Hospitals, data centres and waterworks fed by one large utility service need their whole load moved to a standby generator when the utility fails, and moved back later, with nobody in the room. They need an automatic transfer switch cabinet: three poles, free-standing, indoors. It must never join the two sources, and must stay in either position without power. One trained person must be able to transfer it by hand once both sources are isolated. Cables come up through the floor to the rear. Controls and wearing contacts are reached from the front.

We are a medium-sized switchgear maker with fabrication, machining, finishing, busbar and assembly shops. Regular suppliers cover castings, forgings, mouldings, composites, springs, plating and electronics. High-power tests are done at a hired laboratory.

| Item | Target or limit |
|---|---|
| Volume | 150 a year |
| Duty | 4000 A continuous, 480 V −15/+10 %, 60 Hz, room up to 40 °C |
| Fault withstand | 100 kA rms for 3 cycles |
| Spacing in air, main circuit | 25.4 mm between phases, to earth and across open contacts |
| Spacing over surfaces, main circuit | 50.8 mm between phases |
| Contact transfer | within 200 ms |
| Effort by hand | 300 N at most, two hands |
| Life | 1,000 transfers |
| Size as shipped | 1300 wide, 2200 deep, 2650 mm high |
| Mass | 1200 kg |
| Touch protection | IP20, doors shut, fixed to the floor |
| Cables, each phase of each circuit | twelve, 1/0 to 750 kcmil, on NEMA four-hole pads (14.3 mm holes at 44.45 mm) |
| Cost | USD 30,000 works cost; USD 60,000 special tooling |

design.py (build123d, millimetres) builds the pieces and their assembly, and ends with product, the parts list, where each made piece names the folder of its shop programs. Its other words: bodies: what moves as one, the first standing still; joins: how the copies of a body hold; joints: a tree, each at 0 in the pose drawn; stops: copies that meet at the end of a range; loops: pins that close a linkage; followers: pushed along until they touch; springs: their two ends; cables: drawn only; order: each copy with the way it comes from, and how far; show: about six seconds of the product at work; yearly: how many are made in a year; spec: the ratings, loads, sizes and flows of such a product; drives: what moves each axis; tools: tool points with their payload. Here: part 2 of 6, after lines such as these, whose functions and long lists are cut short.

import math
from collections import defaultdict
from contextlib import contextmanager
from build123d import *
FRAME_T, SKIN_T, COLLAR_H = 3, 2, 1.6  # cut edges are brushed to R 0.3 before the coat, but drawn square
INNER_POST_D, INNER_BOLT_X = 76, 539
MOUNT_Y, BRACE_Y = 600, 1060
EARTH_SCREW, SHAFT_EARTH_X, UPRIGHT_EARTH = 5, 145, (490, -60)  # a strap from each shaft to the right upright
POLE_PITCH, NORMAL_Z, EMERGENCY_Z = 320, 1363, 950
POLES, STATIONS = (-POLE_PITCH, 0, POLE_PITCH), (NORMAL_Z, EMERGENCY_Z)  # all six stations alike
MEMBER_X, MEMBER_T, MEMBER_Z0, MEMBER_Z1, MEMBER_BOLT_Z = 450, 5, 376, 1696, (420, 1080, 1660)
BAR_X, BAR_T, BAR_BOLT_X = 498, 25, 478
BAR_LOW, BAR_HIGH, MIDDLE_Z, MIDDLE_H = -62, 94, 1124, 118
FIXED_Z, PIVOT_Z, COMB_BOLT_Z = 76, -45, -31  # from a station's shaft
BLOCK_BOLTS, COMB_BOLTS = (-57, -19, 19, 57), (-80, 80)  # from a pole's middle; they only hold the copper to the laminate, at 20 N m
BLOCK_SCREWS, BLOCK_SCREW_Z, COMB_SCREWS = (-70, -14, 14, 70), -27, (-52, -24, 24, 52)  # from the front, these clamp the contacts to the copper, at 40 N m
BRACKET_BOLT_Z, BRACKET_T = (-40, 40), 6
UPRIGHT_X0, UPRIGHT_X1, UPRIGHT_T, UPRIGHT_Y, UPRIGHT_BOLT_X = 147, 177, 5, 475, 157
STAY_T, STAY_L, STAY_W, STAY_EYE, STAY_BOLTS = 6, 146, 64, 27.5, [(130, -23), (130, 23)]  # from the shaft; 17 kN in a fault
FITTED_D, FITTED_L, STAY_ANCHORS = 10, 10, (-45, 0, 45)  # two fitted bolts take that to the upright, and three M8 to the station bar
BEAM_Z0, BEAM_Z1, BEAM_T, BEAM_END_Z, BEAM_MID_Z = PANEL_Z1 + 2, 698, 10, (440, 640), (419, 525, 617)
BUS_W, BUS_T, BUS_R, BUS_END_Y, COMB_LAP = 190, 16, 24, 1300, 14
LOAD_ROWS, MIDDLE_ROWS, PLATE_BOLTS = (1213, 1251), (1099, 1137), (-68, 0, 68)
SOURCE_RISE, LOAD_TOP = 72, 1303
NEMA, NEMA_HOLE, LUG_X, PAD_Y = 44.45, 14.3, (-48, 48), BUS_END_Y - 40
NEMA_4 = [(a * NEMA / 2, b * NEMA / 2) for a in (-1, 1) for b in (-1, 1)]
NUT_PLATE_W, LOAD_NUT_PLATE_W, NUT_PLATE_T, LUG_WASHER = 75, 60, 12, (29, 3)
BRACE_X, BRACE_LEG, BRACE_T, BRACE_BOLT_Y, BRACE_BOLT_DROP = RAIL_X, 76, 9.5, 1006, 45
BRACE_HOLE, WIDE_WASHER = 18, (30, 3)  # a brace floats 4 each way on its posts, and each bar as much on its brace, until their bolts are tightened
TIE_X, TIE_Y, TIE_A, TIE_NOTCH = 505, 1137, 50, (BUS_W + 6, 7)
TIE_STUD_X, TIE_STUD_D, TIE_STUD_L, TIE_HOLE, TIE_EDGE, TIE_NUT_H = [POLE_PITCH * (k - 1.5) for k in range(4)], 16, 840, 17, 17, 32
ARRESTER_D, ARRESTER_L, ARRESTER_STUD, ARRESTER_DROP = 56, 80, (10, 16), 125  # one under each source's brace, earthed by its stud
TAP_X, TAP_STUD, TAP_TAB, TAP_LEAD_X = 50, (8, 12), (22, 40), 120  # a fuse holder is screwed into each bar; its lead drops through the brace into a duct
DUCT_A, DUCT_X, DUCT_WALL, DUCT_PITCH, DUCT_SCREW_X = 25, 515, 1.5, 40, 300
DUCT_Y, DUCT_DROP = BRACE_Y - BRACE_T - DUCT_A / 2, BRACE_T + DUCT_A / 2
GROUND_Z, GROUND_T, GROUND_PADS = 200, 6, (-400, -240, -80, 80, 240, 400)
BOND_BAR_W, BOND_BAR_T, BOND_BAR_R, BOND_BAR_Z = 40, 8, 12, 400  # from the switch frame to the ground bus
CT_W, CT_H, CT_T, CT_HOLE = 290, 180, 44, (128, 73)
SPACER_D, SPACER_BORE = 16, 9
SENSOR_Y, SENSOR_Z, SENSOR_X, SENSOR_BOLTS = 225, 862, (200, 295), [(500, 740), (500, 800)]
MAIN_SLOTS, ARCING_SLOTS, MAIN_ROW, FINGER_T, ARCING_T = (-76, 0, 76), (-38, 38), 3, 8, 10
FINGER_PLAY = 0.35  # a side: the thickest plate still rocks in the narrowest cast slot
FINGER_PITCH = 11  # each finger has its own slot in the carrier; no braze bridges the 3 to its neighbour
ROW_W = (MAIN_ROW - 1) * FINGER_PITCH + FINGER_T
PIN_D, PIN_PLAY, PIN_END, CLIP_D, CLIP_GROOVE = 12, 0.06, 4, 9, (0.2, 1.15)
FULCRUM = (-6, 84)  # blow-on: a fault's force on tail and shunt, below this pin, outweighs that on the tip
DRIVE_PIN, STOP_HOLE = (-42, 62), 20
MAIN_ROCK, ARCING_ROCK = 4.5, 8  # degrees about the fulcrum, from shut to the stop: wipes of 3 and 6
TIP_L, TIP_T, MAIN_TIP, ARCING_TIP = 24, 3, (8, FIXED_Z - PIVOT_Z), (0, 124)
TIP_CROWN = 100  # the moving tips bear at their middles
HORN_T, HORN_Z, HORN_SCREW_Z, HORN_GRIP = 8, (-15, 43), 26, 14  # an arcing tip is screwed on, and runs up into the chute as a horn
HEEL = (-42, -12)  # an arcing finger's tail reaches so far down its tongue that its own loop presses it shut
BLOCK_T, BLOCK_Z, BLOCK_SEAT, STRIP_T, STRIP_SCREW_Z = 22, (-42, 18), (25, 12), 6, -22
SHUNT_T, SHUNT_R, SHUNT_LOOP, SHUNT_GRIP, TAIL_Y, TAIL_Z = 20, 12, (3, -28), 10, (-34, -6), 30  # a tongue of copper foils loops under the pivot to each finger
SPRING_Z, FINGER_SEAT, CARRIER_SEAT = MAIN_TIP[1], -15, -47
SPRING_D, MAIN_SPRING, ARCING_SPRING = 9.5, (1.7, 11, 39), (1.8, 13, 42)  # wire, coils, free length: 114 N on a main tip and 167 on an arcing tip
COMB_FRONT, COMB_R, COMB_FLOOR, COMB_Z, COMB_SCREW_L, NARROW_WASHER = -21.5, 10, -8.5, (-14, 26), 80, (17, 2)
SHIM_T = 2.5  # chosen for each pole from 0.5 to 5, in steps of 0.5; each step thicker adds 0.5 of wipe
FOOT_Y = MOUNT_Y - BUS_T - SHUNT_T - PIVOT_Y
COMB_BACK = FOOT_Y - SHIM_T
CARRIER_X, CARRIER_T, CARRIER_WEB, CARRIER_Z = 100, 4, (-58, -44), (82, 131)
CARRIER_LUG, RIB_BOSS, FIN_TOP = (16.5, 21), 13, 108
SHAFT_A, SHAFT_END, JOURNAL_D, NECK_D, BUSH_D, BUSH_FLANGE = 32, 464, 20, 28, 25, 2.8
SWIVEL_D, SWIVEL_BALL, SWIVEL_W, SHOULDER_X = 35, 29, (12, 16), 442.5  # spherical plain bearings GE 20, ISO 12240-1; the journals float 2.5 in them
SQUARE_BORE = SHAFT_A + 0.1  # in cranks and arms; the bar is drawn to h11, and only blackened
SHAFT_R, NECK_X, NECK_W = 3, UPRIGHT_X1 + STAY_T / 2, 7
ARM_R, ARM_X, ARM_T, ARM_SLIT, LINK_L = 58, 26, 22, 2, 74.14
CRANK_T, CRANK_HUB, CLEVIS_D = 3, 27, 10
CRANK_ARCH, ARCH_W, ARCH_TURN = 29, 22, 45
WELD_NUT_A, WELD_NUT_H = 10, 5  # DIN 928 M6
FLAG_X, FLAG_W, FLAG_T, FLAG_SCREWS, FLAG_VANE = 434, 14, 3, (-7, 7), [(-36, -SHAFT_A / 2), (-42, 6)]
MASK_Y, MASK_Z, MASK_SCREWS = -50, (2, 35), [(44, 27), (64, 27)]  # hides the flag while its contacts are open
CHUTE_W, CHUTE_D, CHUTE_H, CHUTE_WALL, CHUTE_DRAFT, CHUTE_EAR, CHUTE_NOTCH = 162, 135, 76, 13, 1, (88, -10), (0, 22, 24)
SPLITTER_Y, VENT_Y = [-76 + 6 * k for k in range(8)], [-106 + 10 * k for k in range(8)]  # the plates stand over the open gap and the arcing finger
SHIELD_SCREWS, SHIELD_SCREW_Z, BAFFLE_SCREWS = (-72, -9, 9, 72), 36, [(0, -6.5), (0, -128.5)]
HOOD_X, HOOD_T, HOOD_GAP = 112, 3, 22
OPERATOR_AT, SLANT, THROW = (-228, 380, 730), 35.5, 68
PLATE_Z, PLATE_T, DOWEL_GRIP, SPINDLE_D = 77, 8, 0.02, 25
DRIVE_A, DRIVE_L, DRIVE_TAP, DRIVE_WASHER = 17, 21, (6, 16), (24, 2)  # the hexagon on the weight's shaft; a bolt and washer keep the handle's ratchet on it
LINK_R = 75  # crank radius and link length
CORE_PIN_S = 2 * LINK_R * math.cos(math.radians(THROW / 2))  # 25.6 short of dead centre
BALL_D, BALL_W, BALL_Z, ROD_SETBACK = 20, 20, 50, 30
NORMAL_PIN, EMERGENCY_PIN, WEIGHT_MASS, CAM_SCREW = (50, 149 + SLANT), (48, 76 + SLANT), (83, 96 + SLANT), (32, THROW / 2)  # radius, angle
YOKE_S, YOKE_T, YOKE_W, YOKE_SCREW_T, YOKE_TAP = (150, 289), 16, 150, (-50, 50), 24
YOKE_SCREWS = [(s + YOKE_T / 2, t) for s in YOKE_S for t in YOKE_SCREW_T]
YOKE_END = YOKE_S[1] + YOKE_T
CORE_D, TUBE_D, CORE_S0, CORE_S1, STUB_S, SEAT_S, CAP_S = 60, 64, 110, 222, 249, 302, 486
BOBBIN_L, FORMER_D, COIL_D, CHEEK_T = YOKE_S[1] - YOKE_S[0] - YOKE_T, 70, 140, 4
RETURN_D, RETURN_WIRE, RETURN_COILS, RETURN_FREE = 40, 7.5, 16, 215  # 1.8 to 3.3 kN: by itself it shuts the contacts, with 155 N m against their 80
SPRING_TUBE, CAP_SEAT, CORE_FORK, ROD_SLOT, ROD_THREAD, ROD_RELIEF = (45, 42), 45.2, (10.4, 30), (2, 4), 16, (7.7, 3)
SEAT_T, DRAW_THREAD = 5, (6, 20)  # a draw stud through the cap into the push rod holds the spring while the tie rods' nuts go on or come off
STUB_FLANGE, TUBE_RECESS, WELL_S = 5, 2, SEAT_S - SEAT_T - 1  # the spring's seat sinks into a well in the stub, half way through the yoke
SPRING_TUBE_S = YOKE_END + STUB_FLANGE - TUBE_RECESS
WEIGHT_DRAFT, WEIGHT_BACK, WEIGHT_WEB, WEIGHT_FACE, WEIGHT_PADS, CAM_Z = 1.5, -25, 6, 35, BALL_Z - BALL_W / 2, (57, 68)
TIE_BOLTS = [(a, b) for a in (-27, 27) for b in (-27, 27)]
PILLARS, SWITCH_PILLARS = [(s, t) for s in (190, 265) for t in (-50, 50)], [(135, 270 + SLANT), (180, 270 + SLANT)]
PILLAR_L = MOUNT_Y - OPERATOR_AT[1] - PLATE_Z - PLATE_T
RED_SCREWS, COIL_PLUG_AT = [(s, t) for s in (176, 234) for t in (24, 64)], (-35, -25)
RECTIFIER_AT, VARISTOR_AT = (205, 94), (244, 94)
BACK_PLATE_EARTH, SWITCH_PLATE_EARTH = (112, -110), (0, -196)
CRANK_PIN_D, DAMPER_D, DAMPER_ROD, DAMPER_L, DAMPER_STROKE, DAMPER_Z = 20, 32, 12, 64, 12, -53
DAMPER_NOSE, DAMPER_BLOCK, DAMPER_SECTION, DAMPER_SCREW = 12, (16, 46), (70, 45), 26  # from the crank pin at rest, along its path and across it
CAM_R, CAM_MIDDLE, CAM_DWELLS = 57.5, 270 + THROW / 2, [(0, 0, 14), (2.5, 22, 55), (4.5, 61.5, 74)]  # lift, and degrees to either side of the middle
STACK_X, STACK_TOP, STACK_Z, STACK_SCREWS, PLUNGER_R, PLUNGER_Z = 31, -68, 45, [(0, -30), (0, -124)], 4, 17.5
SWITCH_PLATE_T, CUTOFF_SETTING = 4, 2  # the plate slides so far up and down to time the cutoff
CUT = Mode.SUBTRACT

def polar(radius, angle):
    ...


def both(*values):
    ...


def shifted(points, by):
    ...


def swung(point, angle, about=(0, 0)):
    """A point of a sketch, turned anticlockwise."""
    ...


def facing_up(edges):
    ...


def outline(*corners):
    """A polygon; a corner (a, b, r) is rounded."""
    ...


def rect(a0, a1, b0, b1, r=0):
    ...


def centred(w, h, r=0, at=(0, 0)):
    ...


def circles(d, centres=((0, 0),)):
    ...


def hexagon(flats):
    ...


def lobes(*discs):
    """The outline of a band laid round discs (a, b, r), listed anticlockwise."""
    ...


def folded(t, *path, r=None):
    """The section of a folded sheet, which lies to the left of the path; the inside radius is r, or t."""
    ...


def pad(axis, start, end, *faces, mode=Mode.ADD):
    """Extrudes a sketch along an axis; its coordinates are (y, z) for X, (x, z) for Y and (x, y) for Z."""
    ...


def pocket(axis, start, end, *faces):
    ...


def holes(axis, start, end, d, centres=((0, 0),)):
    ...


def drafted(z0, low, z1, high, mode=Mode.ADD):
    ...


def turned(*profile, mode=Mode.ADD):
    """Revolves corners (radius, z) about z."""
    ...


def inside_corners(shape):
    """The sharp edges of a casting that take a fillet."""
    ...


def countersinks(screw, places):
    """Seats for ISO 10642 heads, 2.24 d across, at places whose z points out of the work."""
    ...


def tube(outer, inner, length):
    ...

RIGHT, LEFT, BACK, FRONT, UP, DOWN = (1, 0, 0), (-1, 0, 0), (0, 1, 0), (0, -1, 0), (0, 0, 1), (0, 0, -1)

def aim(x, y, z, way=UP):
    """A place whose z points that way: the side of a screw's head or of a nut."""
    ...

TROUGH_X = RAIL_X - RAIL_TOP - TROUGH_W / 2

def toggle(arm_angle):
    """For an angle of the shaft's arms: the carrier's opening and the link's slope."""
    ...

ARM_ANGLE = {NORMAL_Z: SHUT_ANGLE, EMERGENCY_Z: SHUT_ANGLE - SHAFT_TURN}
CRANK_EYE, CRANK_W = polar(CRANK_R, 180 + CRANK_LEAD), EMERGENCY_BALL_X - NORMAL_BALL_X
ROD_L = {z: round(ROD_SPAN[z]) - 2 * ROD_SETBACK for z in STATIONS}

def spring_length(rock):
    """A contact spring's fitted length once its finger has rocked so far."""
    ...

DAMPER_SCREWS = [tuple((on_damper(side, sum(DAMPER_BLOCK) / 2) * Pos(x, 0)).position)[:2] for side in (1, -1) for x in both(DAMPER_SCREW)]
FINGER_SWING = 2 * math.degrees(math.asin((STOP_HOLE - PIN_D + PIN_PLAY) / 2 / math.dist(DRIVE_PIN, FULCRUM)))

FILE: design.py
def make_bush():
    bore, seat = JOURNAL_D / 2, BUSH_D / 2 + 0.02
    with BuildPart() as part:
        turned((bore, -BUSH_FLANGE), (16, -BUSH_FLANGE), (16, 0), (seat, 0), (seat, 7.2), (seat - 0.4, 8), (bore, 8))
    return part.part


def make_swivel_ring():
    with BuildPart() as part:
        Cylinder(SWIVEL_D / 2, SWIVEL_W[0])
        Sphere(SWIVEL_BALL / 2 + 0.03, mode=CUT)
    return part.part


def make_swivel_ball():
    with BuildPart() as part:
        Sphere(SWIVEL_BALL / 2)
        Cylinder(SWIVEL_D / 2, SWIVEL_W[1], mode=Mode.INTERSECT)
        holes("Z", *both(SWIVEL_W[1]), JOURNAL_D)
    return part.part


def make_shaft_stay():
    """A strap round a neck of the shaft, which takes the toggles' thrust."""
    eye, half = NECK_D / 2 + 0.1, STAY_W / 2
    with BuildPart() as part:
        pad("X", -STAY_T / 2, STAY_T / 2, lobes((0, 0, STAY_EYE), (STAY_L - 5, 5 - half, 5), (STAY_L - 5, half - 5, 5)))
        pocket("X", -STAY_T, STAY_T, lobes((0, 0, eye), (STAY_L, 0, eye)))
        holes("X", -STAY_T, STAY_T, FITTED_D, STAY_BOLTS)
    return part.part


def make_sensor_bracket():
    y, z = SENSOR_Y + CT_HOLE[1], CT_HOLE[0]
    with BuildPart() as part:
        pad("X", 0, UPRIGHT_T, outline((-17, -z - 17, 5), (222, -z - 17, 5), (222, -40, 5), (35, 20, 30), (17, z + 17, 5), (-17, z + 17, 5)))
        holes("X", 0, UPRIGHT_T, 9, [(0, -z), (0, z)] + shifted(SENSOR_BOLTS, (-y, -SENSOR_Z)))
    return part.part


def make_short_sensor_spacer():
    return tube(SPACER_D, SPACER_BORE, SENSOR_X[0] - UPRIGHT_X1 - UPRIGHT_T)


def make_long_sensor_spacer():
    return tube(SPACER_D, SPACER_BORE, SENSOR_X[1] - SENSOR_X[0] - CT_T)


# ---------------------------------------------------------------- bus
BLOCK_THREADS = [(x, 0) for x in BLOCK_BOLTS] + [(x, BLOCK_SCREW_Z) for x in BLOCK_SCREWS]
COMB_THREADS = [(x, 0) for x in COMB_BOLTS + COMB_SCREWS]


def terminal_bar(bottom, top, tap=TAP_X):
    """A bar bent flat: a leg at y = 0 and a run to the rear, with two NEMA four-hole pads."""
    pad("X", -BUS_W / 2, BUS_W / 2, folded(BUS_T, (BUS_END_Y - bottom[0], top), (0, top), (0, bottom[1]), r=BUS_R))
    holes("Z", top - BUS_T, top, NEMA_HOLE, [hole for x in LUG_X for hole in shifted(NEMA_4, (x, PAD_Y - bottom[0]))])
    holes("Z", top - BUS_T, top, 10, [(0, BRACE_BOLT_Y - bottom[0])])
    holes("Z", top - BUS_T, top, TAP_STUD[0], [(tap, BRACE_BOLT_Y - bottom[0])])


def make_source_bar():
    with BuildPart() as part:
        terminal_bar((MOUNT_Y - BUS_T, BLOCK_Z[0]), SOURCE_RISE)
        holes("Y", 0, BUS_T, 10, BLOCK_THREADS)
    return part.part


def make_lower_source_bar():
    with BuildPart() as part:
        terminal_bar((MOUNT_Y - BUS_T, -COMB_LAP), SOURCE_RISE, -TAP_X)
        holes("Y", 0, BUS_T, 10, COMB_THREADS)
    return part.part


def make_load_bar():
    with BuildPart() as part:
        terminal_bar((MOUNT_Y, LOAD_ROWS[0] - 20 - LOAD_TOP), 0)
        holes("Y", 0, BUS_T, 13.5, [(x, z - LOAD_TOP) for x in PLATE_BOLTS for z in LOAD_ROWS])
    return part.part


def make_load_plate():
    low, high = EMERGENCY_Z + FIXED_Z - MIDDLE_Z, NORMAL_Z + COMB_BOLT_Z - MIDDLE_Z
    bolts = [(x, z - MIDDLE_Z) for x in PLATE_BOLTS for z in LOAD_ROWS + MIDDLE_ROWS]
    with BuildPart() as part:
        pad("Y", 0, BUS_T, rect(-BUS_W / 2, BUS_W / 2, low + BLOCK_Z[0], high + COMB_LAP))
        holes("Y", 0, BUS_T, 10, shifted(BLOCK_THREADS, (0, low)) + shifted(COMB_THREADS, (0, high)))
        holes("Y", 0, BUS_T, 13.5, bolts)
        countersinks(12, [aim(x, 0, z, FRONT) for x, z in bolts])
    return part.part


def nut_plate(length, width, threads):
    with BuildPart() as part:
        pad("Z", 0, NUT_PLATE_T, centred(length, width))
        holes("Z", 0, NUT_PLATE_T, 12, threads)
    return part.part


def make_lug_nut_plate():
    return nut_plate(2 * LUG_X[1] + NUT_PLATE_W, NUT_PLATE_W, [hole for x in LUG_X for hole in shifted(NEMA_4, (x, 0))])


def make_load_nut_plate():
    return nut_plate(2 * PLATE_BOLTS[-1] + 30, LOAD_NUT_PLATE_W, [(x, z - sum(MIDDLE_ROWS) / 2) for x in PLATE_BOLTS for z in MIDDLE_ROWS])


def make_bus_brace():
    with BuildPart() as part:
        pad("X", -BRACE_X, BRACE_X, outline((0, 0), (-BRACE_LEG, 0), (-BRACE_LEG, -BRACE_T), (-BRACE_T, -BRACE_T), (-BRACE_T, -BRACE_LEG), (0, -BRACE_LEG)))
        holes("Z", -BRACE_T, 0, BRACE_HOLE, [(x, BRACE_BOLT_Y - BRACE_Y) for x in (*POLES, TROUGH_X)])  # the last guides the leads to their trough
        holes("Z", -BRACE_T, 0, 11, [(pole + TAP_LEAD_X, DUCT_Y - BRACE_Y) for pole in POLES])
        holes("Y", -BRACE_T, 0, BRACE_HOLE, [(x, -BRACE_BOLT_DROP) for x in both(INNER_BOLT_X)])
        holes("Y", -BRACE_T, 0, 9, [(pole + x, BUS_T / 2 - CT_HOLE[1]) for pole in POLES for x in both(CT_HOLE[0])])
        holes("Y", -BRACE_T, 0, 4, [(x, -DUCT_DROP) for x in both(DUCT_SCREW_X)])
    return part.part


def notched_rail():
    """Its studs stand at y = 0, and its bars lie on z = 0."""
    width, depth = TIE_NOTCH
    pad("X", -TIE_X, TIE_X, rect(-TIE_EDGE, TIE_A - TIE_EDGE, depth - TIE_A, depth))
    pocket("Z", 0, depth, *[centred(width, 2 * TIE_A, at=(x, 0)) for x in POLES])
    holes("Z", -TIE_A, depth, TIE_HOLE, [(x, 0) for x in TIE_STUD_X])


def make_tie_rail():
    with BuildPart() as part:
        notched_rail()
    return part.part


def make_slotted_tie_rail():
    with BuildPart() as part:
        notched_rail()
        pocket("Y", -TIE_EDGE, 0, *[centred(TIE_HOLE, 2 * TIE_A, at=(x, 0)) for x in TIE_STUD_X])
    return part.part


def make_tie_nut():
    with BuildPart() as part:
        pad("Z", 0, 5, *circles(30))
        pad("Z", 5, TIE_NUT_H, hexagon(24))
        holes("Z", 0, TIE_NUT_H, TIE_STUD_D)
    return part.part


def make_surge_arrester():
    with BuildPart() as part:
        shank(*ARRESTER_STUD)
        turned((0, 0), (14, 0), (14, 4), (ARRESTER_D / 2, 4), (ARRESTER_D / 2, ARRESTER_L, 4), (0, ARRESTER_L))
        holes("Z", ARRESTER_L - 8, ARRESTER_L, 5, [(x, 0) for x in (-14, 0, 14)])
    return part.part


def make_wiring_duct():
    half, count = DUCT_A / 2, int(DUCT_X / DUCT_PITCH)
    with BuildPart() as part:
        pad("X", -DUCT_X, DUCT_X, rect(-half, half, 0, DUCT_A))
        pocket("X", -DUCT_X, DUCT_X, rect(*both(half - DUCT_WALL), DUCT_WALL, DUCT_A - DUCT_WALL), rect(-5, 5, half, DUCT_A))
        pocket("Z", 6, DUCT_A, *[centred(10, DUCT_A, at=(k * DUCT_PITCH, 0)) for k in range(-count, count + 1)])
        holes("Z", 0, DUCT_WALL, 4.5, [(x, 0) for x in both(DUCT_SCREW_X)])
    return part.part


BOND_BAR_BOLTS = [GROUND_Z + z for z in both(NEMA / 2)]


def make_ground_bus():  # with NEMA two-hole pads
    with BuildPart() as part:
        pad("Y", 0, GROUND_T, centred(1112, 100))
        holes("Y", 0, GROUND_T, 11, [(x, 0) for x in both(INNER_BOLT_X)] + [(BAR_BOLT_X, z - GROUND_Z) for z in BOND_BAR_BOLTS])
        holes("Y", 0, GROUND_T, NEMA_HOLE, [(x, z) for x in GROUND_PADS for z in both(NEMA / 2)])
    return part.part


def make_bond_bar():
    reach = BRACE_Y + INNER_POST_D - MOUNT_Y - BEAM_T - BOND_BAR_T
    with BuildPart() as part:
        pad("X", *both(BOND_BAR_W / 2), folded(BOND_BAR_T, (0, BEAM_END_Z[1] + 20), (0, BOND_BAR_Z), (reach, BOND_BAR_Z), (reach, GROUND_Z - 42), r=BOND_BAR_R))
        holes("Y", 0, reach + BOND_BAR_T, 11, [(0, z) for z in (*BEAM_END_Z, *BOND_BAR_BOLTS)])
    return part.part


def make_cable_lug():  # six barrels on a NEMA four-hole tang
    barrels, low, high = (-30, 0, 30), 42, 92  # the upper cables pass over the lower screws
    with BuildPart() as part:
        pad("X", -46, 46, outline((-40, 0), (120, 0), (120, low), (80, low), (80, high), (40, high), (40, 16), (-40, 16)))
        holes("Z", 0, 16, NEMA_HOLE, NEMA_4)
        for mouth, top in ((120, low), (80, high)):
            holes("Y", mouth - 36, mouth, 26, [(x, top - 25) for x in barrels])
            pad("Z", top, top + 5, *circles(20, [(x, mouth - 18) for x in barrels]))
            pocket("Z", top - 3, top + 5, *[Pos(x, mouth - 18) * hexagon(9.5) for x in barrels])
    return part.part


def make_current_transformer():
    with BuildPart() as part:
        pad("Z", 0, CT_T, centred(CT_W, CT_H, 14))
        pocket("Z", 0, CT_T, centred(214, 104, 10))
        fillet(part.edges().filter_by(Plane.XY), 3)
        holes("Z", 0, CT_T, 9, [(x, y) for x in both(CT_HOLE[0]) for y in both(CT_HOLE[1])])
        pad("Y", CT_H / 2, CT_H / 2 + 6, *circles(8, [(x, CT_T / 2) for x in (-80, -55)]))
    return part.part


# ---------------------------------------------------------------- contacts
MAIN_X = [x + FINGER_PITCH * (k - (MAIN_ROW - 1) / 2) for x in MAIN_SLOTS for k in range(MAIN_ROW)]
SLOTS = sorted([(x, ROW_W + 1) for x in MAIN_SLOTS] + [(x, ARCING_T + 1) for x in ARCING_SLOTS])  # in the comb: middle and width
GUIDES = sorted((x, t + 2 * FINGER_PLAY) for row, t in ((MAIN_X, FINGER_T), (ARCING_SLOTS, ARCING_T)) for x in row)  # between the carrier's ribs
FINGER_X = [x for x, _ in GUIDES]
COMB_HOLES = [(x, COMB_BOLT_Z - PIVOT_Z) for x in COMB_SCREWS]


def make_fixed_block():
    screws = [(x, BLOCK_SCREW_Z) for x in BLOCK_SCREWS]
    with BuildPart() as part:
        pad("Y", -BLOCK_T, 0, rect(*both(BUS_W / 2), *BLOCK_Z))
        holes("Y", -BLOCK_T, 0, 11, screws)
        holes("Y", -BLOCK_T, -BLOCK_SEAT[1], BLOCK_SEAT[0], screws)
        holes("Y", -BLOCK_T, 0, 6, [(x, STRIP_SCREW_Z) for x in ARCING_SLOTS])
        holes("Z", 2, BLOCK_Z[1], 5, [(x, CHUTE_EAR[1] - 1) for x in both(CHUTE_EAR[0])])
    return part.part


def contact_tip(width, crown=None):
    with BuildPart() as part:
        pad("Y", 0, 2 * TIP_T if crown else TIP_T, centred(width, TIP_L, 1))
        if crown:
            pad("X", -width, width, Pos(TIP_T - crown, 0) * Rot(Z=180) * circles(2 * crown)[0], mode=Mode.INTERSECT)
    return part.part


def make_fixed_tip():
    return contact_tip(ROW_W)


def make_main_tip():
    return contact_tip(FINGER_T, TIP_CROWN)


def arcing_tip_blank():
    with BuildPart() as part:
        pad("X", *both(ARCING_T / 2), rect(0, 2 * HORN_T, *HORN_Z))
        pad("X", *both(ARCING_T), Pos(HORN_T - TIP_CROWN, 0) * Rot(Z=180) * circles(2 * TIP_CROWN)[0], mode=Mode.INTERSECT)
        pad("X", *both(ARCING_T / 2), outline((0, HORN_Z[0]), (HORN_T - 1, HORN_Z[0]), (HORN_T - 1, HORN_Z[1], 3), (0, HORN_Z[1])))
    return part.part


def make_arcing_tip():
    with BuildPart() as part:
        add(arcing_tip_blank())
        holes("Y", 0, HORN_T, 5, [(0, HORN_SCREW_Z)])
    return part.part


def make_arcing_strip():
    with BuildPart() as part:
        pad("Y", 0, STRIP_T, rect(-11, 11, STRIP_SCREW_Z - 10, 48, 3))
        holes("Y", 0, STRIP_T, 6.6, [(0, STRIP_SCREW_Z)])
        countersinks(6, [aim(0, 0, STRIP_SCREW_Z, FRONT)])
    return part.part


def make_hinge_comb():
    low, high = COMB_Z
    with BuildPart() as part:
        pad("X", -BUS_W / 2, BUS_W / 2, outline((COMB_BACK, low), (COMB_BACK, high), (COMB_FRONT, high), (COMB_FRONT, low, COMB_R)))
        pocket("Y", COMB_FRONT, COMB_FLOOR, *[rect(x - w / 2, x + w / 2, low, high) for x, w in SLOTS])
        holes("X", -BUS_W / 2, BUS_W / 2, PIN_D)
        holes("Y", COMB_FRONT, COMB_BACK, 11, COMB_HOLES)
    return part.part


def make_wipe_shim():
    """It lies between comb and shunt, outside the current's path."""
    with BuildPart() as part:
        pad("Y", 0, SHIM_T, rect(*both(BUS_W / 2), *COMB_Z, 2))
        holes("Y", 0, SHIM_T, 11, COMB_HOLES)
    return part.part


def make_shunt_foot():
    """Copper foils 0.1 thick, press-welded solid at the foot and at the tongues' ends. The nine main tongues carry 2.8 A/mm2."""
    with BuildPart() as part:
        pad("X", -BUS_W / 2, BUS_W / 2, rect(FOOT_Y, FOOT_Y + SHUNT_T, *COMB_Z))
        holes("Y", FOOT_Y, FOOT_Y + SHUNT_T, 11, COMB_HOLES)
        for x in FINGER_X:
            pad("X", x - FINGER_T / 2, x + FINGER_T / 2, folded(SHUNT_T, (FOOT_Y, COMB_Z[0]), (FOOT_Y, SHUNT_LOOP[1]), SHUNT_LOOP, r=SHUNT_R))
    return part.part


def tongues(arcing, rock=0):
    """From the bottom of the loops up into the fingers' notches; fingers that have rocked stand in an open carrier."""
    opening, side = toggle(ARM_ANGLE[EMERGENCY_Z])[0] if rock else 0, (sum(TAIL_Y) + SHUNT_T) / 2
    y, z = end = swung(swung((side, TAIL_Z + SHUNT_GRIP), -rock, FULCRUM), opening)
    corner = (y + (z - SHUNT_LOOP[1]) * math.tan(math.radians(opening - rock)), SHUNT_LOOP[1])
    with BuildPart() as part:
        for x in FINGER_X:
            if (x in ARCING_SLOTS) == arcing:
                pad("X", x - FINGER_T / 2, x + FINGER_T / 2, folded(SHUNT_T, SHUNT_LOOP, corner, end, r=SHUNT_R))
    return part.part


def make_main_tongues():
    return tongues(False)


def make_arcing_tongues():
    return tongues(True)


def make_open_main_tongues():
    return tongues(False, MAIN_ROCK)


def make_open_arcing_tongues():
    return tongues(True, ARCING_ROCK)


def finger(thickness, rock, tail, head):
    """It rocks on the fulcrum pin; the drive pin lies loose in its ear and stops it once the tips have parted."""
    ends = [swung(DRIVE_PIN, angle, FULCRUM) for angle in (rock, rock - FINGER_SWING)]
    (y, z), ear = (round(sum(pair) / 2, 2) for pair in zip(*ends)), STOP_HOLE / 2 + 4
    seat, lip = SPRING_D / 2 + 1.5, FINGER_SEAT - 2
    with BuildPart() as part:
        pad("X", *both(thickness / 2), outline(
            *tail, (TAIL_Y[1], TAIL_Z), *head,
            (lip, SPRING_Z + seat), (FINGER_SEAT, SPRING_Z + seat), (FINGER_SEAT, SPRING_Z - seat), (lip, SPRING_Z - seat), (-33, 96, 15),
            (-33, z + ear, 3), (y - ear, z + ear, ear), (y - ear, z - ear / 2, ear), (tail[0][0], TAIL_Z + 8, 5)))
        pocket("X", -FINGER_T, FINGER_T, centred(SHUNT_T + 0.2, 2 * SHUNT_GRIP, at=(sum(TAIL_Y) / 2, TAIL_Z)))
        holes("X", -FINGER_T, FINGER_T, PIN_D, [FULCRUM])
        holes("X", -FINGER_T, FINGER_T, STOP_HOLE, [(y, z)])
    return part.part


def make_main_finger():
    return finger(FINGER_T, MAIN_ROCK, [(TAIL_Y[0], TAIL_Z)], [(MAIN_TIP[0], 70, 30), (MAIN_TIP[0], 136, 1), (FINGER_SEAT - 2, 136, 5)])


def make_arcing_finger():
    """A ledge under the tip keeps it from turning on its screw."""
    (seat, z), tongue = ARCING_TIP, (sum(TAIL_Y) - SHUNT_T) / 2 - 0.1
    ledge, top, front = z + HORN_Z[0] - 0.1, z + HORN_Z[1], seat - HORN_GRIP
    with BuildPart() as part:
        add(finger(ARCING_T, ARCING_ROCK, [(*HEEL, 5), (tongue, HEEL[1], 1), (tongue, TAIL_Z)],
                   [(seat + 5, 70, 30), (seat + 5, ledge), (seat, ledge), (seat, top, 1), (front, top, 6), (front, z + 14, 10)]))
        holes("Y", front, seat, 5.5, [(0, z + HORN_SCREW_Z)])
    return part.part

def carrier_casting():  # an investment casting
    (front, back), (low, high), inside = CARRIER_WEB, CARRIER_Z, CARRIER_X - CARRIER_T
    nose, chin, brow = FULCRUM[0] + RIB_BOSS, FULCRUM[1] - RIB_BOSS, FULCRUM[1] + RIB_BOSS
    bay = ROW_W - FINGER_T + SPRING_D + 2.5
    crest = [(nose, brow, 12), (back, high), (front, high, 2), (front, low)]
    cheek = outline(*crest, (-56, 52, 10), (-14, -14, 12), (14, -14, 12), (14, 20, 30), (nose, 50, 30))
    rib = outline(*crest, (back + 4, low, 6), (FULCRUM[0] - RIB_BOSS, chin, 10), (nose, chin, 12))
    lug = outline((front, low + 6), (front, low), (-54, 50, 10), (-36, 50, 14), (FULCRUM[0], chin + 4))
    with BuildPart() as bays:  # the fins end below the main springs
        pad("Z", FIN_TOP, high + 2, *[rect(x - bay / 2, x + bay / 2, back - 1, nose + 1) for x in MAIN_SLOTS])
        fillet(bays.edges(), 0.8)
    with BuildPart() as part:
        pad("X", -inside, inside, rib)
        pocket("Z", chin, high, *[rect(x - w / 2, x + w / 2, back, nose + 1, 0.8) for x, w in GUIDES])
        for span, section in (((inside, CARRIER_X), cheek), (CARRIER_LUG, lug)):
            for side in (-1, 1):
                pad("X", *sorted(side * x for x in span), section)
        fillet(inside_corners(part.part), 0.5)
        add(bays.part, mode=CUT)
        pocket("Y", CARRIER_SEAT, back + 1, *[centred(SPRING_D + 0.5, SPRING_D + 1.5, 4, (x, SPRING_Z)) for x in FINGER_X])
        pocket("Y", CARRIER_SEAT, back + 1, *[centred(2 * FINGER_PITCH, 7, at=(x, SPRING_Z)) for x in MAIN_SLOTS])
        fillet(part.edges().filter_by(Plane.XZ).filter_by_position(Axis.Y, CARRIER_SEAT - 0.1, CARRIER_SEAT + 0.1), 0.5)
    return part.part


def make_contact_carrier():
    with BuildPart() as part:
        add(carrier_casting())
        holes("X", -CARRIER_X, CARRIER_X, PIN_D, [(0, 0), FULCRUM, DRIVE_PIN])
    return part.part


def clip_pin(grip, d=PIN_D):
    """A pin with a DIN 6799 groove just outside each end of its grip."""
    r, near, far, tip = (d - PIN_PLAY) / 2, grip + CLIP_GROOVE[0], grip + sum(CLIP_GROOVE), grip + PIN_END
    end = [(r, near), (CLIP_D / 2, near), (CLIP_D / 2, far), (r, far), (r, tip - 0.6), (r - 0.6, tip), (0, tip)]
    with BuildPart() as part:
        turned(*[(a, -z) for a, z in end[::-1]], *end)
    return part.part


def make_carrier_pin():
    return clip_pin(CARRIER_X)


def make_arm_pin():
    return clip_pin(ARM_X + ARM_T)


def make_normal_clevis_pin():
    return clip_pin(CRANK_W / 2, CLEVIS_D)


def make_emergency_clevis_pin():
    return clip_pin(CRANK_W, CLEVIS_D)


def make_toggle_link():
    x = ARM_X - 0.5
    cheek = outline((-13, -13, 13), (LINK_L + 13, -13, 13), (LINK_L + 13, 13, 13), (-13, 13, 13))
    with BuildPart() as part:
        pad("Y", 22, 52, folded(CARRIER_T, (-x, 0), (-x, -24), (x, -24), (x, 0), r=5))
        pad("X", x - CARRIER_T, x, cheek)
        pad("X", -x, CARRIER_T - x, cheek)
        holes("X", -x, x, PIN_D, [(0, 0), (LINK_L, 0)])
    return part.part


def contact_spring(spring, rock):
    return tube(SPRING_D, SPRING_D - 2 * spring[0], spring_length(rock))


def make_contact_spring():
    return contact_spring(MAIN_SPRING, 0)


def make_open_main_spring():
    return contact_spring(MAIN_SPRING, MAIN_ROCK)


def make_arcing_spring():
    return contact_spring(ARCING_SPRING, 0)


def make_open_arcing_spring():
    return contact_spring(ARCING_SPRING, ARCING_ROCK)


def make_contact_shaft():
    with BuildPart() as part:
        pad("X", -SHOULDER_X, SHOULDER_X, centred(SHAFT_A, SHAFT_A, SHAFT_R))
        for x in both(NECK_X):
            pocket("X", x - NECK_W / 2, x + NECK_W / 2, centred(SHAFT_A, SHAFT_A))
            pad("X", x - NECK_W / 2, x + NECK_W / 2, *circles(NECK_D))
        pad("X", -SHAFT_END, SHAFT_END, *circles(JOURNAL_D - 0.04))
        ends = part.edges().group_by(Axis.X)
        chamfer(ends[0] + ends[-1], 1)
        holes("Z", -SHAFT_A / 2, 14 - SHAFT_A / 2, 4, [(FLAG_X, y) for y in FLAG_SCREWS])
        holes("Z", -SHAFT_A / 2, 14 - SHAFT_A / 2, EARTH_SCREW, [(SHAFT_EARTH_X, 0)])
    return part.part


def arm_blank():
    with BuildPart() as part:
        pad("X", 0, ARM_T, lobes((0, 0, 34), (ARM_R, 0, 15)))
        pad("X", 0, ARM_T, rect(-16, 16, -56, 0, 6))
        fillet([edge for edge in part.edges().filter_by(Axis.X).filter_by_position(Axis.Z, -35, -25) if math.isclose(abs(edge.center().Y), 16)], 5)
        pocket("X", 0, ARM_T, centred(SQUARE_BORE, SQUARE_BORE, SHAFT_R))
        holes("X", 0, ARM_T, PIN_D, [(ARM_R, 0)])
    return part.part


def make_shaft_arm():
    with BuildPart() as part:
        add(arm_blank())
        pocket("X", 0, ARM_T, rect(-ARM_SLIT / 2, ARM_SLIT / 2, -56, 0))
        holes("Y", -16, 0, 6.6, [(ARM_T / 2, -43)])
        holes("Y", 0, 16, 6, [(ARM_T / 2, -43)])
    return part.part


def crank_arch(r, low):
    return outline((-r, low), (r, low), (r, CRANK_ARCH + r, r), (-r, CRANK_ARCH + r, r))


def crank_cheek():
    with BuildSketch() as cheek:
        add([*circles(2 * CRANK_HUB), lobes((0, 0, 20), (*swung(CRANK_EYE, -ARCH_TURN), 10.5)), rect(*both(ARCH_W / 2), 0, CRANK_ARCH + CRANK_W / 2)])
    return cheek.face()


def make_shaft_crank():
    outer, inner = CRANK_W / 2, CRANK_W / 2 - CRANK_T
    flat = crank_cheek() - rect(*both(ARCH_W / 2), CRANK_ARCH, CRANK_ARCH + CRANK_W)
    with BuildPart() as part:
        pad("Y", *both(ARCH_W / 2), crank_arch(outer, 0))
        pocket("Y", *both(ARCH_W), crank_arch(inner, 0))
        for side in (-1, 1):
            pad("X", *sorted((side * inner, side * outer)), flat)
        pocket("X", -outer, outer, Rot(Z=-ARCH_TURN) * centred(SQUARE_BORE, SQUARE_BORE, SHAFT_R))
        holes("X", -outer, outer, CLEVIS_D, [swung(CRANK_EYE, -ARCH_TURN)])
        holes("Z", CRANK_ARCH, CRANK_ARCH + outer, 6.6)
    return part.part


def make_weld_nut():
    with BuildPart() as part:
        pad("Z", 0, WELD_NUT_H, centred(WELD_NUT_A, WELD_NUT_A))
        holes("Z", 0, WELD_NUT_H, 6)
    return part.part


def make_position_flag():
    with BuildPart() as part:
        pad("X", *both(FLAG_W / 2), folded(FLAG_T, (SHAFT_A / 2 - SHAFT_R, -SHAFT_A / 2), *FLAG_VANE))
        holes("Z", -SHAFT_A, 0, 4.5, [(0, y) for y in FLAG_SCREWS])
    return part.part


def make_flag_mask():
    with BuildPart() as part:
        pad("Z", *MASK_Z, folded(FLAG_T, (BRACKET_T, MASK_SCREWS[1][0] + 10), (BRACKET_T, MASK_Y), (FLAG_X - MEMBER_X - FLAG_W / 2 - 3, MASK_Y)))
        pocket("X", BRACKET_T, BRACKET_T + FLAG_T, rect(-SWIVEL_D / 2 - 4, STAY_L, *both(SWIVEL_D / 2 + 2), 4))
        holes("X", BRACKET_T, BRACKET_T + FLAG_T, 4.5, MASK_SCREWS)
    return part.part


def link_rod(length):
    """A turnbuckle, which sets its toggles in place: the lower thread is right-handed and the upper one left-handed."""
    with BuildPart() as part:
        turned((0, 0), (6.7, 0), (7.5, 0.8), (7.5, length - 0.8), (6.7, length), (0, length))
        holes("Z", 0, 26, 10)
        holes("Z", length - 26, length, 10)
        holes("Y", -8, 8, 4, [(0, 38)])  # for a tommy bar
    return part.part


def make_long_rod():
    return link_rod(ROD_L[NORMAL_Z])


def make_short_rod():
    return link_rod(ROD_L[EMERGENCY_Z])


def make_rod_end():
    with BuildPart() as part:
        pad("Y", -4, 4, *circles(28))
        turned((0, 12), (3.5, 12), (5, 20), (5, 48), (0, 48))
        Sphere(BALL_D / 2 + 0.03, rotation=(90, 0, 0), mode=CUT)
    return part.part


def make_rod_end_ball():
    with BuildPart() as part:
        Sphere(BALL_D / 2, -60, 60)
        Cylinder(6.5, BALL_W)
        holes("Z", -BALL_W, BALL_W, CLEVIS_D + 0.05)
    return part.part


# ---------------------------------------------------------------- arc chutes
def notches(base, width, apex, shoulder=None):
    """An upright notch for each arcing finger."""
    flank = [(width / 2, base)] + ([(width / 2, shoulder)] if shoulder else [])
    return [outline(*shifted(flank, (x, 0)), (x, apex, 2), *[(x - a, z) for a, z in flank[::-1]]) for x in ARCING_SLOTS]


def chute_moulding():  # behind the red shield
    lean, middle = CHUTE_H * math.tan(math.radians(CHUTE_DRAFT)), (0, -CHUTE_D / 2)
    ring = lambda inset: centred(CHUTE_W - 2 * inset, CHUTE_D - 2 * inset, 3, middle)
    room = lambda wall: centred(CHUTE_W - 2 * wall - 2, CHUTE_D - 2 * wall, 7, middle)
    groove = CHUTE_W - 2 * CHUTE_WALL + 10
    with BuildPart() as part:
        drafted(0, ring(0), CHUTE_H, ring(lean))
        drafted(0, centred(BUS_W, 16, 3, (0, CHUTE_EAR[1])), 8, centred(BUS_W - 0.4, 15.6, 3, (0, CHUTE_EAR[1])))
        drafted(0, room(CHUTE_WALL), CHUTE_H, room(CHUTE_WALL - lean), CUT)
        for y in SPLITTER_Y:
            drafted(6, centred(groove, 2.1, at=(0, y)), CHUTE_H, centred(groove + 1.4, 3.4, at=(0, y)), CUT)
        pocket("Y", -CHUTE_D - 1, CHUTE_WALL + 1 - CHUTE_D, *notches(*CHUTE_NOTCH))
    return part.part


def make_chute_housing():
    with BuildPart() as part:
        add(chute_moulding())
        holes("Z", 0, 8, 5.5, [(x, CHUTE_EAR[1]) for x in both(CHUTE_EAR[0])])
        holes("Z", CHUTE_H - 21, CHUTE_H, 5, BAFFLE_SCREWS)
        with Locations([CHUTE_FACE * Pos(x, SHIELD_SCREW_Z) for x in SHIELD_SCREWS]):
            Cylinder(3, 36, mode=CUT)
    return part.part


CHUTE_FACE = Pos(Y=-CHUTE_D) * Rot(X=90 - CHUTE_DRAFT)


def make_splitter_plate():
    half = CHUTE_W / 2 - CHUTE_WALL + 4.8
    with BuildPart() as part:
        pad("Y", -1, 1, rect(-half, half, 6, CHUTE_H - 0.1, 1))
        pocket("Y", -1, 1, *notches(5, 20, 42, 31))
    return part.part


def make_chute_baffle():
    with BuildPart() as part:
        pad("Z", 0, 3, centred(CHUTE_W - 4, CHUTE_D - 3, 3, (0, -CHUTE_D / 2)))
        pocket("Z", 0, 3, *[centred(50, 5, 2.5, (x, y)) for x in ARCING_SLOTS for y in VENT_Y])
        holes("Z", 0, 3, 5.5, BAFFLE_SCREWS)
    return part.part


def make_arc_shield():
    with BuildPart() as part:
        pad("Z", 0, 3, rect(-83, 83, -28, CHUTE_H + 2, 3))
        pocket("Z", 0, 3, *notches(-29, 46, 24))
        holes("Z", 0, 3, 6.6, [(x, SHIELD_SCREW_Z) for x in SHIELD_SCREWS])
    return part.part


def make_pole_hood():
    with BuildPart() as part:
        pad("Y", -164, 113, folded(HOOD_T, (HOOD_X, -174), (HOOD_X, 0), (-HOOD_X, 0), (-HOOD_X, -174), r=6))
        pocket("Z", -HOOD_T, 0, rect(-56, 56, -175, -60, 6))  # for the arms
        holes("Z", -HOOD_T, 0, 6.6, [(x, SHIELD_SCREW_Z) for x in both(SHIELD_SCREWS[-1])])
    return part.part


def make_hood_spacer():
    return tube(14, 6.6, HOOD_GAP)


# ---------------------------------------------------------------- operator
def make_front_plate():
    w = YOKE_W / 2
    with BuildPart() as part:
        pad("Z", 0, PLATE_T, outline((-58, -29, 6), (-23, -66, 10), (52, -26, 20), (105, -42, 20), (135, -w, 10), (YOKE_END, -w, 3), (YOKE_END, w, 3),
                                     (146, w, 5), (135, 38, 10), (0, 34, 30), (-27, 20, 20), (-27, -10, 6)))
        holes("Z", 0, PLATE_T, BUSH_D)
        holes("Z", 0, PLATE_T, 9, YOKE_SCREWS)
        countersinks(8, [aim(s, t, PLATE_T) for s, t in YOKE_SCREWS])
        holes("Z", 0, PLATE_T, 4, RED_SCREWS + [COIL_PLUG_AT])
    return part.part


def make_back_plate():
    w, slack = YOKE_W / 2, math.degrees(0.2 / LINK_R)
    with BuildPart() as part:
        pad("Z", 0, PLATE_T, outline((-32, -20, 20), (98, -172, 12), (128, -150, 12), (135, -w, 15), (YOKE_END, -w, 3), (YOKE_END, w, 3),
                                     (280, w, 8), (268, 114, 8), (150, 114, 8), (135, 96, 10), (52, 96, 15), (-32, 36, 20)))
        holes("Z", 0, PLATE_T, BUSH_D)
        with BuildSketch():  # the ends of this slot stop the weight
            SlotArc(Edge.make_three_point_arc(polar(LINK_R, slack - THROW / 2), (LINK_R, 0), polar(LINK_R, THROW / 2 - slack)), CRANK_PIN_D + 0.4)
        extrude(amount=PLATE_T, mode=CUT)
        holes("Z", 0, PLATE_T, 9, YOKE_SCREWS + DAMPER_SCREWS)
        holes("Z", 0, PLATE_T, 11, PILLARS)
        countersinks(10, [aim(s, t, PLATE_T) for s, t in PILLARS])
        holes("Z", 0, PLATE_T, 6.6, [polar(*p) for p in SWITCH_PILLARS])
        holes("Z", 0, PLATE_T, 5, [RECTIFIER_AT, VARISTOR_AT])
        holes("Z", 0, PLATE_T, EARTH_SCREW, [BACK_PLATE_EARTH])
    return part.part


def pillar(d, length, thread):
    with BuildPart() as part:
        turned((0, 0), (d / 2 - 0.5, 0), (d / 2, 0.5), (d / 2, length - 0.5), (d / 2 - 0.5, length), (0, length))
        holes("Z", 0, 3 * thread, thread)
        holes("Z", length - 3 * thread, length, thread)
    return part.part


def make_operator_pillar():
    return pillar(32, PILLAR_L, 10)


def make_switch_pillar():
    return pillar(14, PLATE_Z + STACK_Z - SWITCH_PLATE_T, 6)


CROSS_PIN = Rot(Z=WEIGHT_MASS[1]) * aim(0, 0, -8, FRONT)


def weight_casting(stock=0):
    """Parted at its front face; the pads there are milled."""
    mass, crank, pins = polar(*WEIGHT_MASS), polar(LINK_R, THROW / 2), [polar(*NORMAL_PIN), polar(*EMERGENCY_PIN)]
    web, cam_seat = lobes((*pins[1], 24), (*pins[0], 18), (0, 0, 30), (*crank, CRANK_PIN_D)), lobes((0, 0, 22), (*polar(*CAM_SCREW), 10))
    with BuildSketch() as bob:
        add([lobes((0, 0, 25.5), (*mass, 25.5)), *circles(127, [mass])])
        fillet([v for v in bob.vertices() if 30 < math.hypot(v.X, v.Y) < 50], 8)
    with BuildPart() as part:
        for sketches, end in (([web], WEIGHT_WEB), (bob.faces(), WEIGHT_BACK), ([cam_seat, *circles(22, pins)], WEIGHT_PADS + stock)):
            for sketch in sketches:
                extrude(Pos(Z=WEIGHT_FACE) * (sketch if end > WEIGHT_FACE else -sketch), abs(end - WEIGHT_FACE), taper=WEIGHT_DRAFT)
        fillet(part.edges().group_by(Axis.Z)[0], 3)
        fillet(inside_corners(part.part), 2)
    return part.part


def make_weight():
    with BuildPart() as part:
        add(weight_casting())
        holes("Z", WEIGHT_BACK, WEIGHT_PADS, SPINDLE_D)
        holes("Z", WEIGHT_WEB, WEIGHT_FACE, CRANK_PIN_D, [polar(LINK_R, THROW / 2)])
        holes("Z", 18, WEIGHT_PADS, 10, [polar(*NORMAL_PIN), polar(*EMERGENCY_PIN)])
        holes("Z", 19, WEIGHT_PADS, 5, [polar(*CAM_SCREW)])
        with Locations(CROSS_PIN):
            Cylinder((8 - DOWEL_GRIP) / 2, 52, mode=CUT)
    return part.part


def make_weight_shaft():
    r, journal, shoulder, end = SPINDLE_D / 2 - 0.01, JOURNAL_D / 2 - 0.04, PLATE_Z - BUSH_FLANGE - 0.2, PLATE_Z + PLATE_T + 0.5
    half = lambda tip: [(r, shoulder), (journal, shoulder), (journal, tip - 0.5), (journal - 0.5, tip), (0, tip)]
    with BuildPart() as part:
        turned(*[(a, -z) for a, z in half(end)[::-1]], *half(end + DRIVE_L))
        pocket("Z", end, end + DRIVE_L, circles(SPINDLE_D)[0] - Rot(Z=30) * hexagon(DRIVE_A))
        holes("Z", end + DRIVE_L - DRIVE_TAP[1], end + DRIVE_L, DRIVE_TAP[0])
        with Locations(CROSS_PIN):
            Cylinder((8 - DOWEL_GRIP) / 2, 50, mode=CUT)
    return part.part


def make_crank_pin():
    end, running, pressed, step = -PLATE_Z - PLATE_T, CRANK_PIN_D / 2 - 0.03, CRANK_PIN_D / 2 + 0.02, WEIGHT_WEB - 0.5
    with BuildPart() as part:
        turned((0, end), (running - 0.8, end), (running, end + 0.8), (running, step), (pressed, step), (pressed, WEIGHT_FACE - 1), (pressed - 0.4, WEIGHT_FACE), (0, WEIGHT_FACE))
    return part.part


def make_damper_block():
    length, foot = DAMPER_BLOCK[1] - DAMPER_BLOCK[0], PLATE_Z + DAMPER_Z
    with BuildPart() as part:
        pad("Z", 0, length, rect(*both(DAMPER_SECTION[0] / 2), -foot, DAMPER_SECTION[1] - foot))
        holes("Z", 0, length, DAMPER_D)
        holes("Y", -foot, YOKE_TAP - foot, 8, [(x, length / 2) for x in both(DAMPER_SCREW)])
    return part.part


def make_damper():
    with BuildPart() as part:
        turned((0, DAMPER_L), (10, DAMPER_L), (10, DAMPER_L - 10), (DAMPER_D / 2, DAMPER_L - 10), (DAMPER_D / 2, 1), (DAMPER_D / 2 - 1, 0), (0, 0))
        holes("Z", 0, 2 * DAMPER_STROKE, DAMPER_ROD + 0.1)
        pocket("Z", DAMPER_L - 2, DAMPER_L, centred(20, 1.6))
    return part.part


def make_damper_rod():
    return stud(DAMPER_ROD, 2 * DAMPER_STROKE + DAMPER_NOSE - CRANK_PIN_D / 2 - 1)


def make_damper_nut():
    with BuildPart() as part:
        pad("Z", 0, 7, hexagon(41))
        holes("Z", 0, 7, DAMPER_D)
    return part.part


def make_core_link():
    with BuildPart() as part:
        pad("Z", -5, 5, lobes((0, 0, 17), (LINK_R, 0, 12)))
        holes("Z", -5, 5, CRANK_PIN_D)
        holes("Z", -5, 5, 12.1, [(LINK_R, 0)])
    return part.part


def make_solenoid_core():
    r, length = CORE_D / 2 - 0.15, CORE_S1 - CORE_S0
    with BuildPart() as part:
        turned((0, 0), (r - 2, 0), (r, 2), (r, length - 1), (r - 1, length), (0, length))
        pocket("Z", 0, CORE_FORK[1], centred(CORE_FORK[0], CORE_D))
        holes("X", -CORE_D, CORE_D, 12 - DOWEL_GRIP, [(0, CORE_PIN_S - CORE_S0)])
        holes("Z", length - 22, length, 10)
    return part.part


def make_stub_core():
    r, length, flange = CORE_D / 2 + 0.02, YOKE_END - STUB_S, TUBE_D / 2 + 2.5
    end = length + STUB_FLANGE
    with BuildPart() as part:
        turned((6.25, 0), (r - 1, 0), (r, 2), (r, length), (flange, length), (flange, end), (6.25, end))
        holes("Z", WELL_S - STUB_S, end, SPRING_TUBE[1])
        holes("Z", end - TUBE_RECESS, end, CAP_SEAT)
    return part.part


def make_core_tube():
    return tube(TUBE_D, CORE_D, YOKE_END - YOKE_S[0])


def make_push_rod():
    seat, neck, relief, spigot = SEAT_S - CORE_S1, ROD_RELIEF[0] / 2, -ROD_RELIEF[1], RETURN_D / 2 - RETURN_WIRE - 0.5
    with BuildPart() as part:
        turned((0, -ROD_THREAD), (4, -ROD_THREAD), (5, 1 - ROD_THREAD), (5, relief), (neck, relief), (neck, 0), (6, 0), (6, seat - SEAT_T), (19, seat - SEAT_T), (19, seat),
               (spigot, seat), (spigot, seat + 7), (spigot - 1, seat + 8), (0, seat + 8))
        holes("Z", seat + 8 - DRAW_THREAD[1], seat + 8, DRAW_THREAD[0])
        pocket("Z", seat + 8 - ROD_SLOT[1], seat + 8, centred(30, ROD_SLOT[0]))
    return part.part


def make_return_spring():
    return tube(RETURN_D, RETURN_D - 2 * RETURN_WIRE, CAP_S - SEAT_S)


def make_spring_tube():
    return tube(*SPRING_TUBE, CAP_S - SPRING_TUBE_S)


def make_spring_cap():
    with BuildPart() as part:
        pad("Z", -TUBE_RECESS, 6, centred(68, 68, 7))
        holes("Z", -TUBE_RECESS, 0, CAP_SEAT)
        holes("Z", -TUBE_RECESS, 6, 6.6, TIE_BOLTS + [(0, 0)])
    return part.part


def make_yoke_plate():
    with BuildPart() as part:
        pad("Z", 0, YOKE_T, centred(2 * PLATE_Z, YOKE_W))
        holes("Z", 0, YOKE_T, TUBE_D + 0.1)
        holes("Z", 0, YOKE_T, 6, TIE_BOLTS)
        for edge in (-PLATE_Z, PLATE_Z - YOKE_TAP):
            holes("X", edge, edge + YOKE_TAP, 8, [(t, YOKE_T / 2) for t in YOKE_SCREW_T])
    return part.part


def make_coil_former():
    return tube(FORMER_D, TUBE_D + 0.4, BOBBIN_L)


def make_coil_cheek():
    return tube(COIL_D + 6, FORMER_D + 0.2, CHEEK_T)


def make_solenoid_coil():
    return tube(COIL_D, FORMER_D + 0.2, BOBBIN_L - 2 * CHEEK_T)


def make_cutoff_cam():
    """It rises outward from its middle, so each ramp leans against its plunger's offset: the pressure angle is 13 degrees."""
    arc = lambda lift, a, b: Edge.make_three_point_arc(*(polar(CAM_R + lift, SLANT + CAM_MIDDLE + angle) for angle in (a, (a + b) / 2, b)))
    (_, _, valley), *steps = CAM_DWELLS
    arcs = [arc(lift, -b, -a) for lift, a, b in steps[::-1]] + [arc(0, -valley, valley)] + [arc(*step) for step in steps]
    ramps = [Edge.make_line(a @ 1, b @ 0) for a, b in zip(arcs, arcs[1:])]
    with BuildPart() as part:
        pad("Z", *CAM_Z, facing_up([Edge.make_line((0, 0), arcs[0] @ 0), *arcs, *ramps, Edge.make_line(arcs[-1] @ 1, (0, 0))]))
        pad("Z", WEIGHT_PADS, CAM_Z[1], lobes((0, 0, 20), (*polar(*CAM_SCREW), 8)))
        fillet([edge for edge in part.edges().filter_by(Axis.Z) if edge.center().Z > CAM_Z[0] and math.hypot(edge.center().X, edge.center().Y) < CAM_R - 1], 5)
        holes("Z", WEIGHT_PADS, CAM_Z[1], SPINDLE_D)
        holes("Z", WEIGHT_PADS, CAM_Z[1], 5.5, [polar(*CAM_SCREW)])
    return part.part


def make_switch_plate():
    with BuildPart() as part:
        pad("Z", -SWITCH_PLATE_T, 0, rect(-70, 70, -206, STACK_TOP - 14, 4))
        pocket("Z", -SWITCH_PLATE_T, 0, *[centred(6.6, 6.6 + 2 * CUTOFF_SETTING, 3.3, (0, -r)) for r, _ in SWITCH_PILLARS])
        holes("Z", -SWITCH_PLATE_T, 0, 4, [hole for x in both(STACK_X) for hole in shifted(STACK_SCREWS, (x, STACK_TOP))])
        holes("Z", -SWITCH_PLATE_T, 0, EARTH_SCREW, [SWITCH_PLATE_EARTH])
    return part.part


def make_rectifier_cover():
    with BuildPart() as part:
        pad("X", 149, 260, folded(SKIN_T, (14, 0), (79, 0), (112, -27), (126, -90)))
        holes("Z", 0, SKIN_T, 4.5, RED_SCREWS)
    return part.part


def make_contact_stack():
    with BuildPart() as part:
        pad("X", -24, 24, outline((0, 0), (0, 30), (-22, 30), (-22, 8), (-38, 8), (-38, 46), (-116, 46), (-116, 8), (-131, 8), (-131, 0)))
        terminals = [(x, y) for x in (-16.5, -5.5, 5.5, 16.5) for y in (-51, -77, -103)]
        pocket("Z", 38, 46, *[centred(9, 20, at=t) for t in terminals])
        pad("Z", 38, 42, *circles(7, terminals))
        pad("Y", 0, 6, *circles(14, [(0, PLUNGER_Z)]))
        holes("Y", -20, 6, 2 * PLUNGER_R + 0.1, [(0, PLUNGER_Z)])
        holes("Z", 0, 8, 4.5, STACK_SCREWS)
    return part.part


def make_stack_plunger():
    with BuildPart() as part:
        Sphere(PLUNGER_R)
        pad("Z", -28, 0, *circles(2 * PLUNGER_R))
    return part.part


def make_rectifier():
    with BuildPart() as part:
        pad("Z", 0, 12, centred(29, 29, 2))
        pad("Z", 12, 23, *[centred(6.3, 0.8, at=(x, y)) for x in both(9) for y in both(9)])
        holes("Z", 0, 12, 5.5)
    return part.part


def make_coil_varistor():
    with BuildPart() as part:
        pad("Z", 0, 12, centred(40, 34, 4))
        pad("Z", 12, 23, *[centred(6.3, 0.8, at=(12, y)) for y in both(9)])
        holes("Z", 0, 12, 5.5)
    return part.part
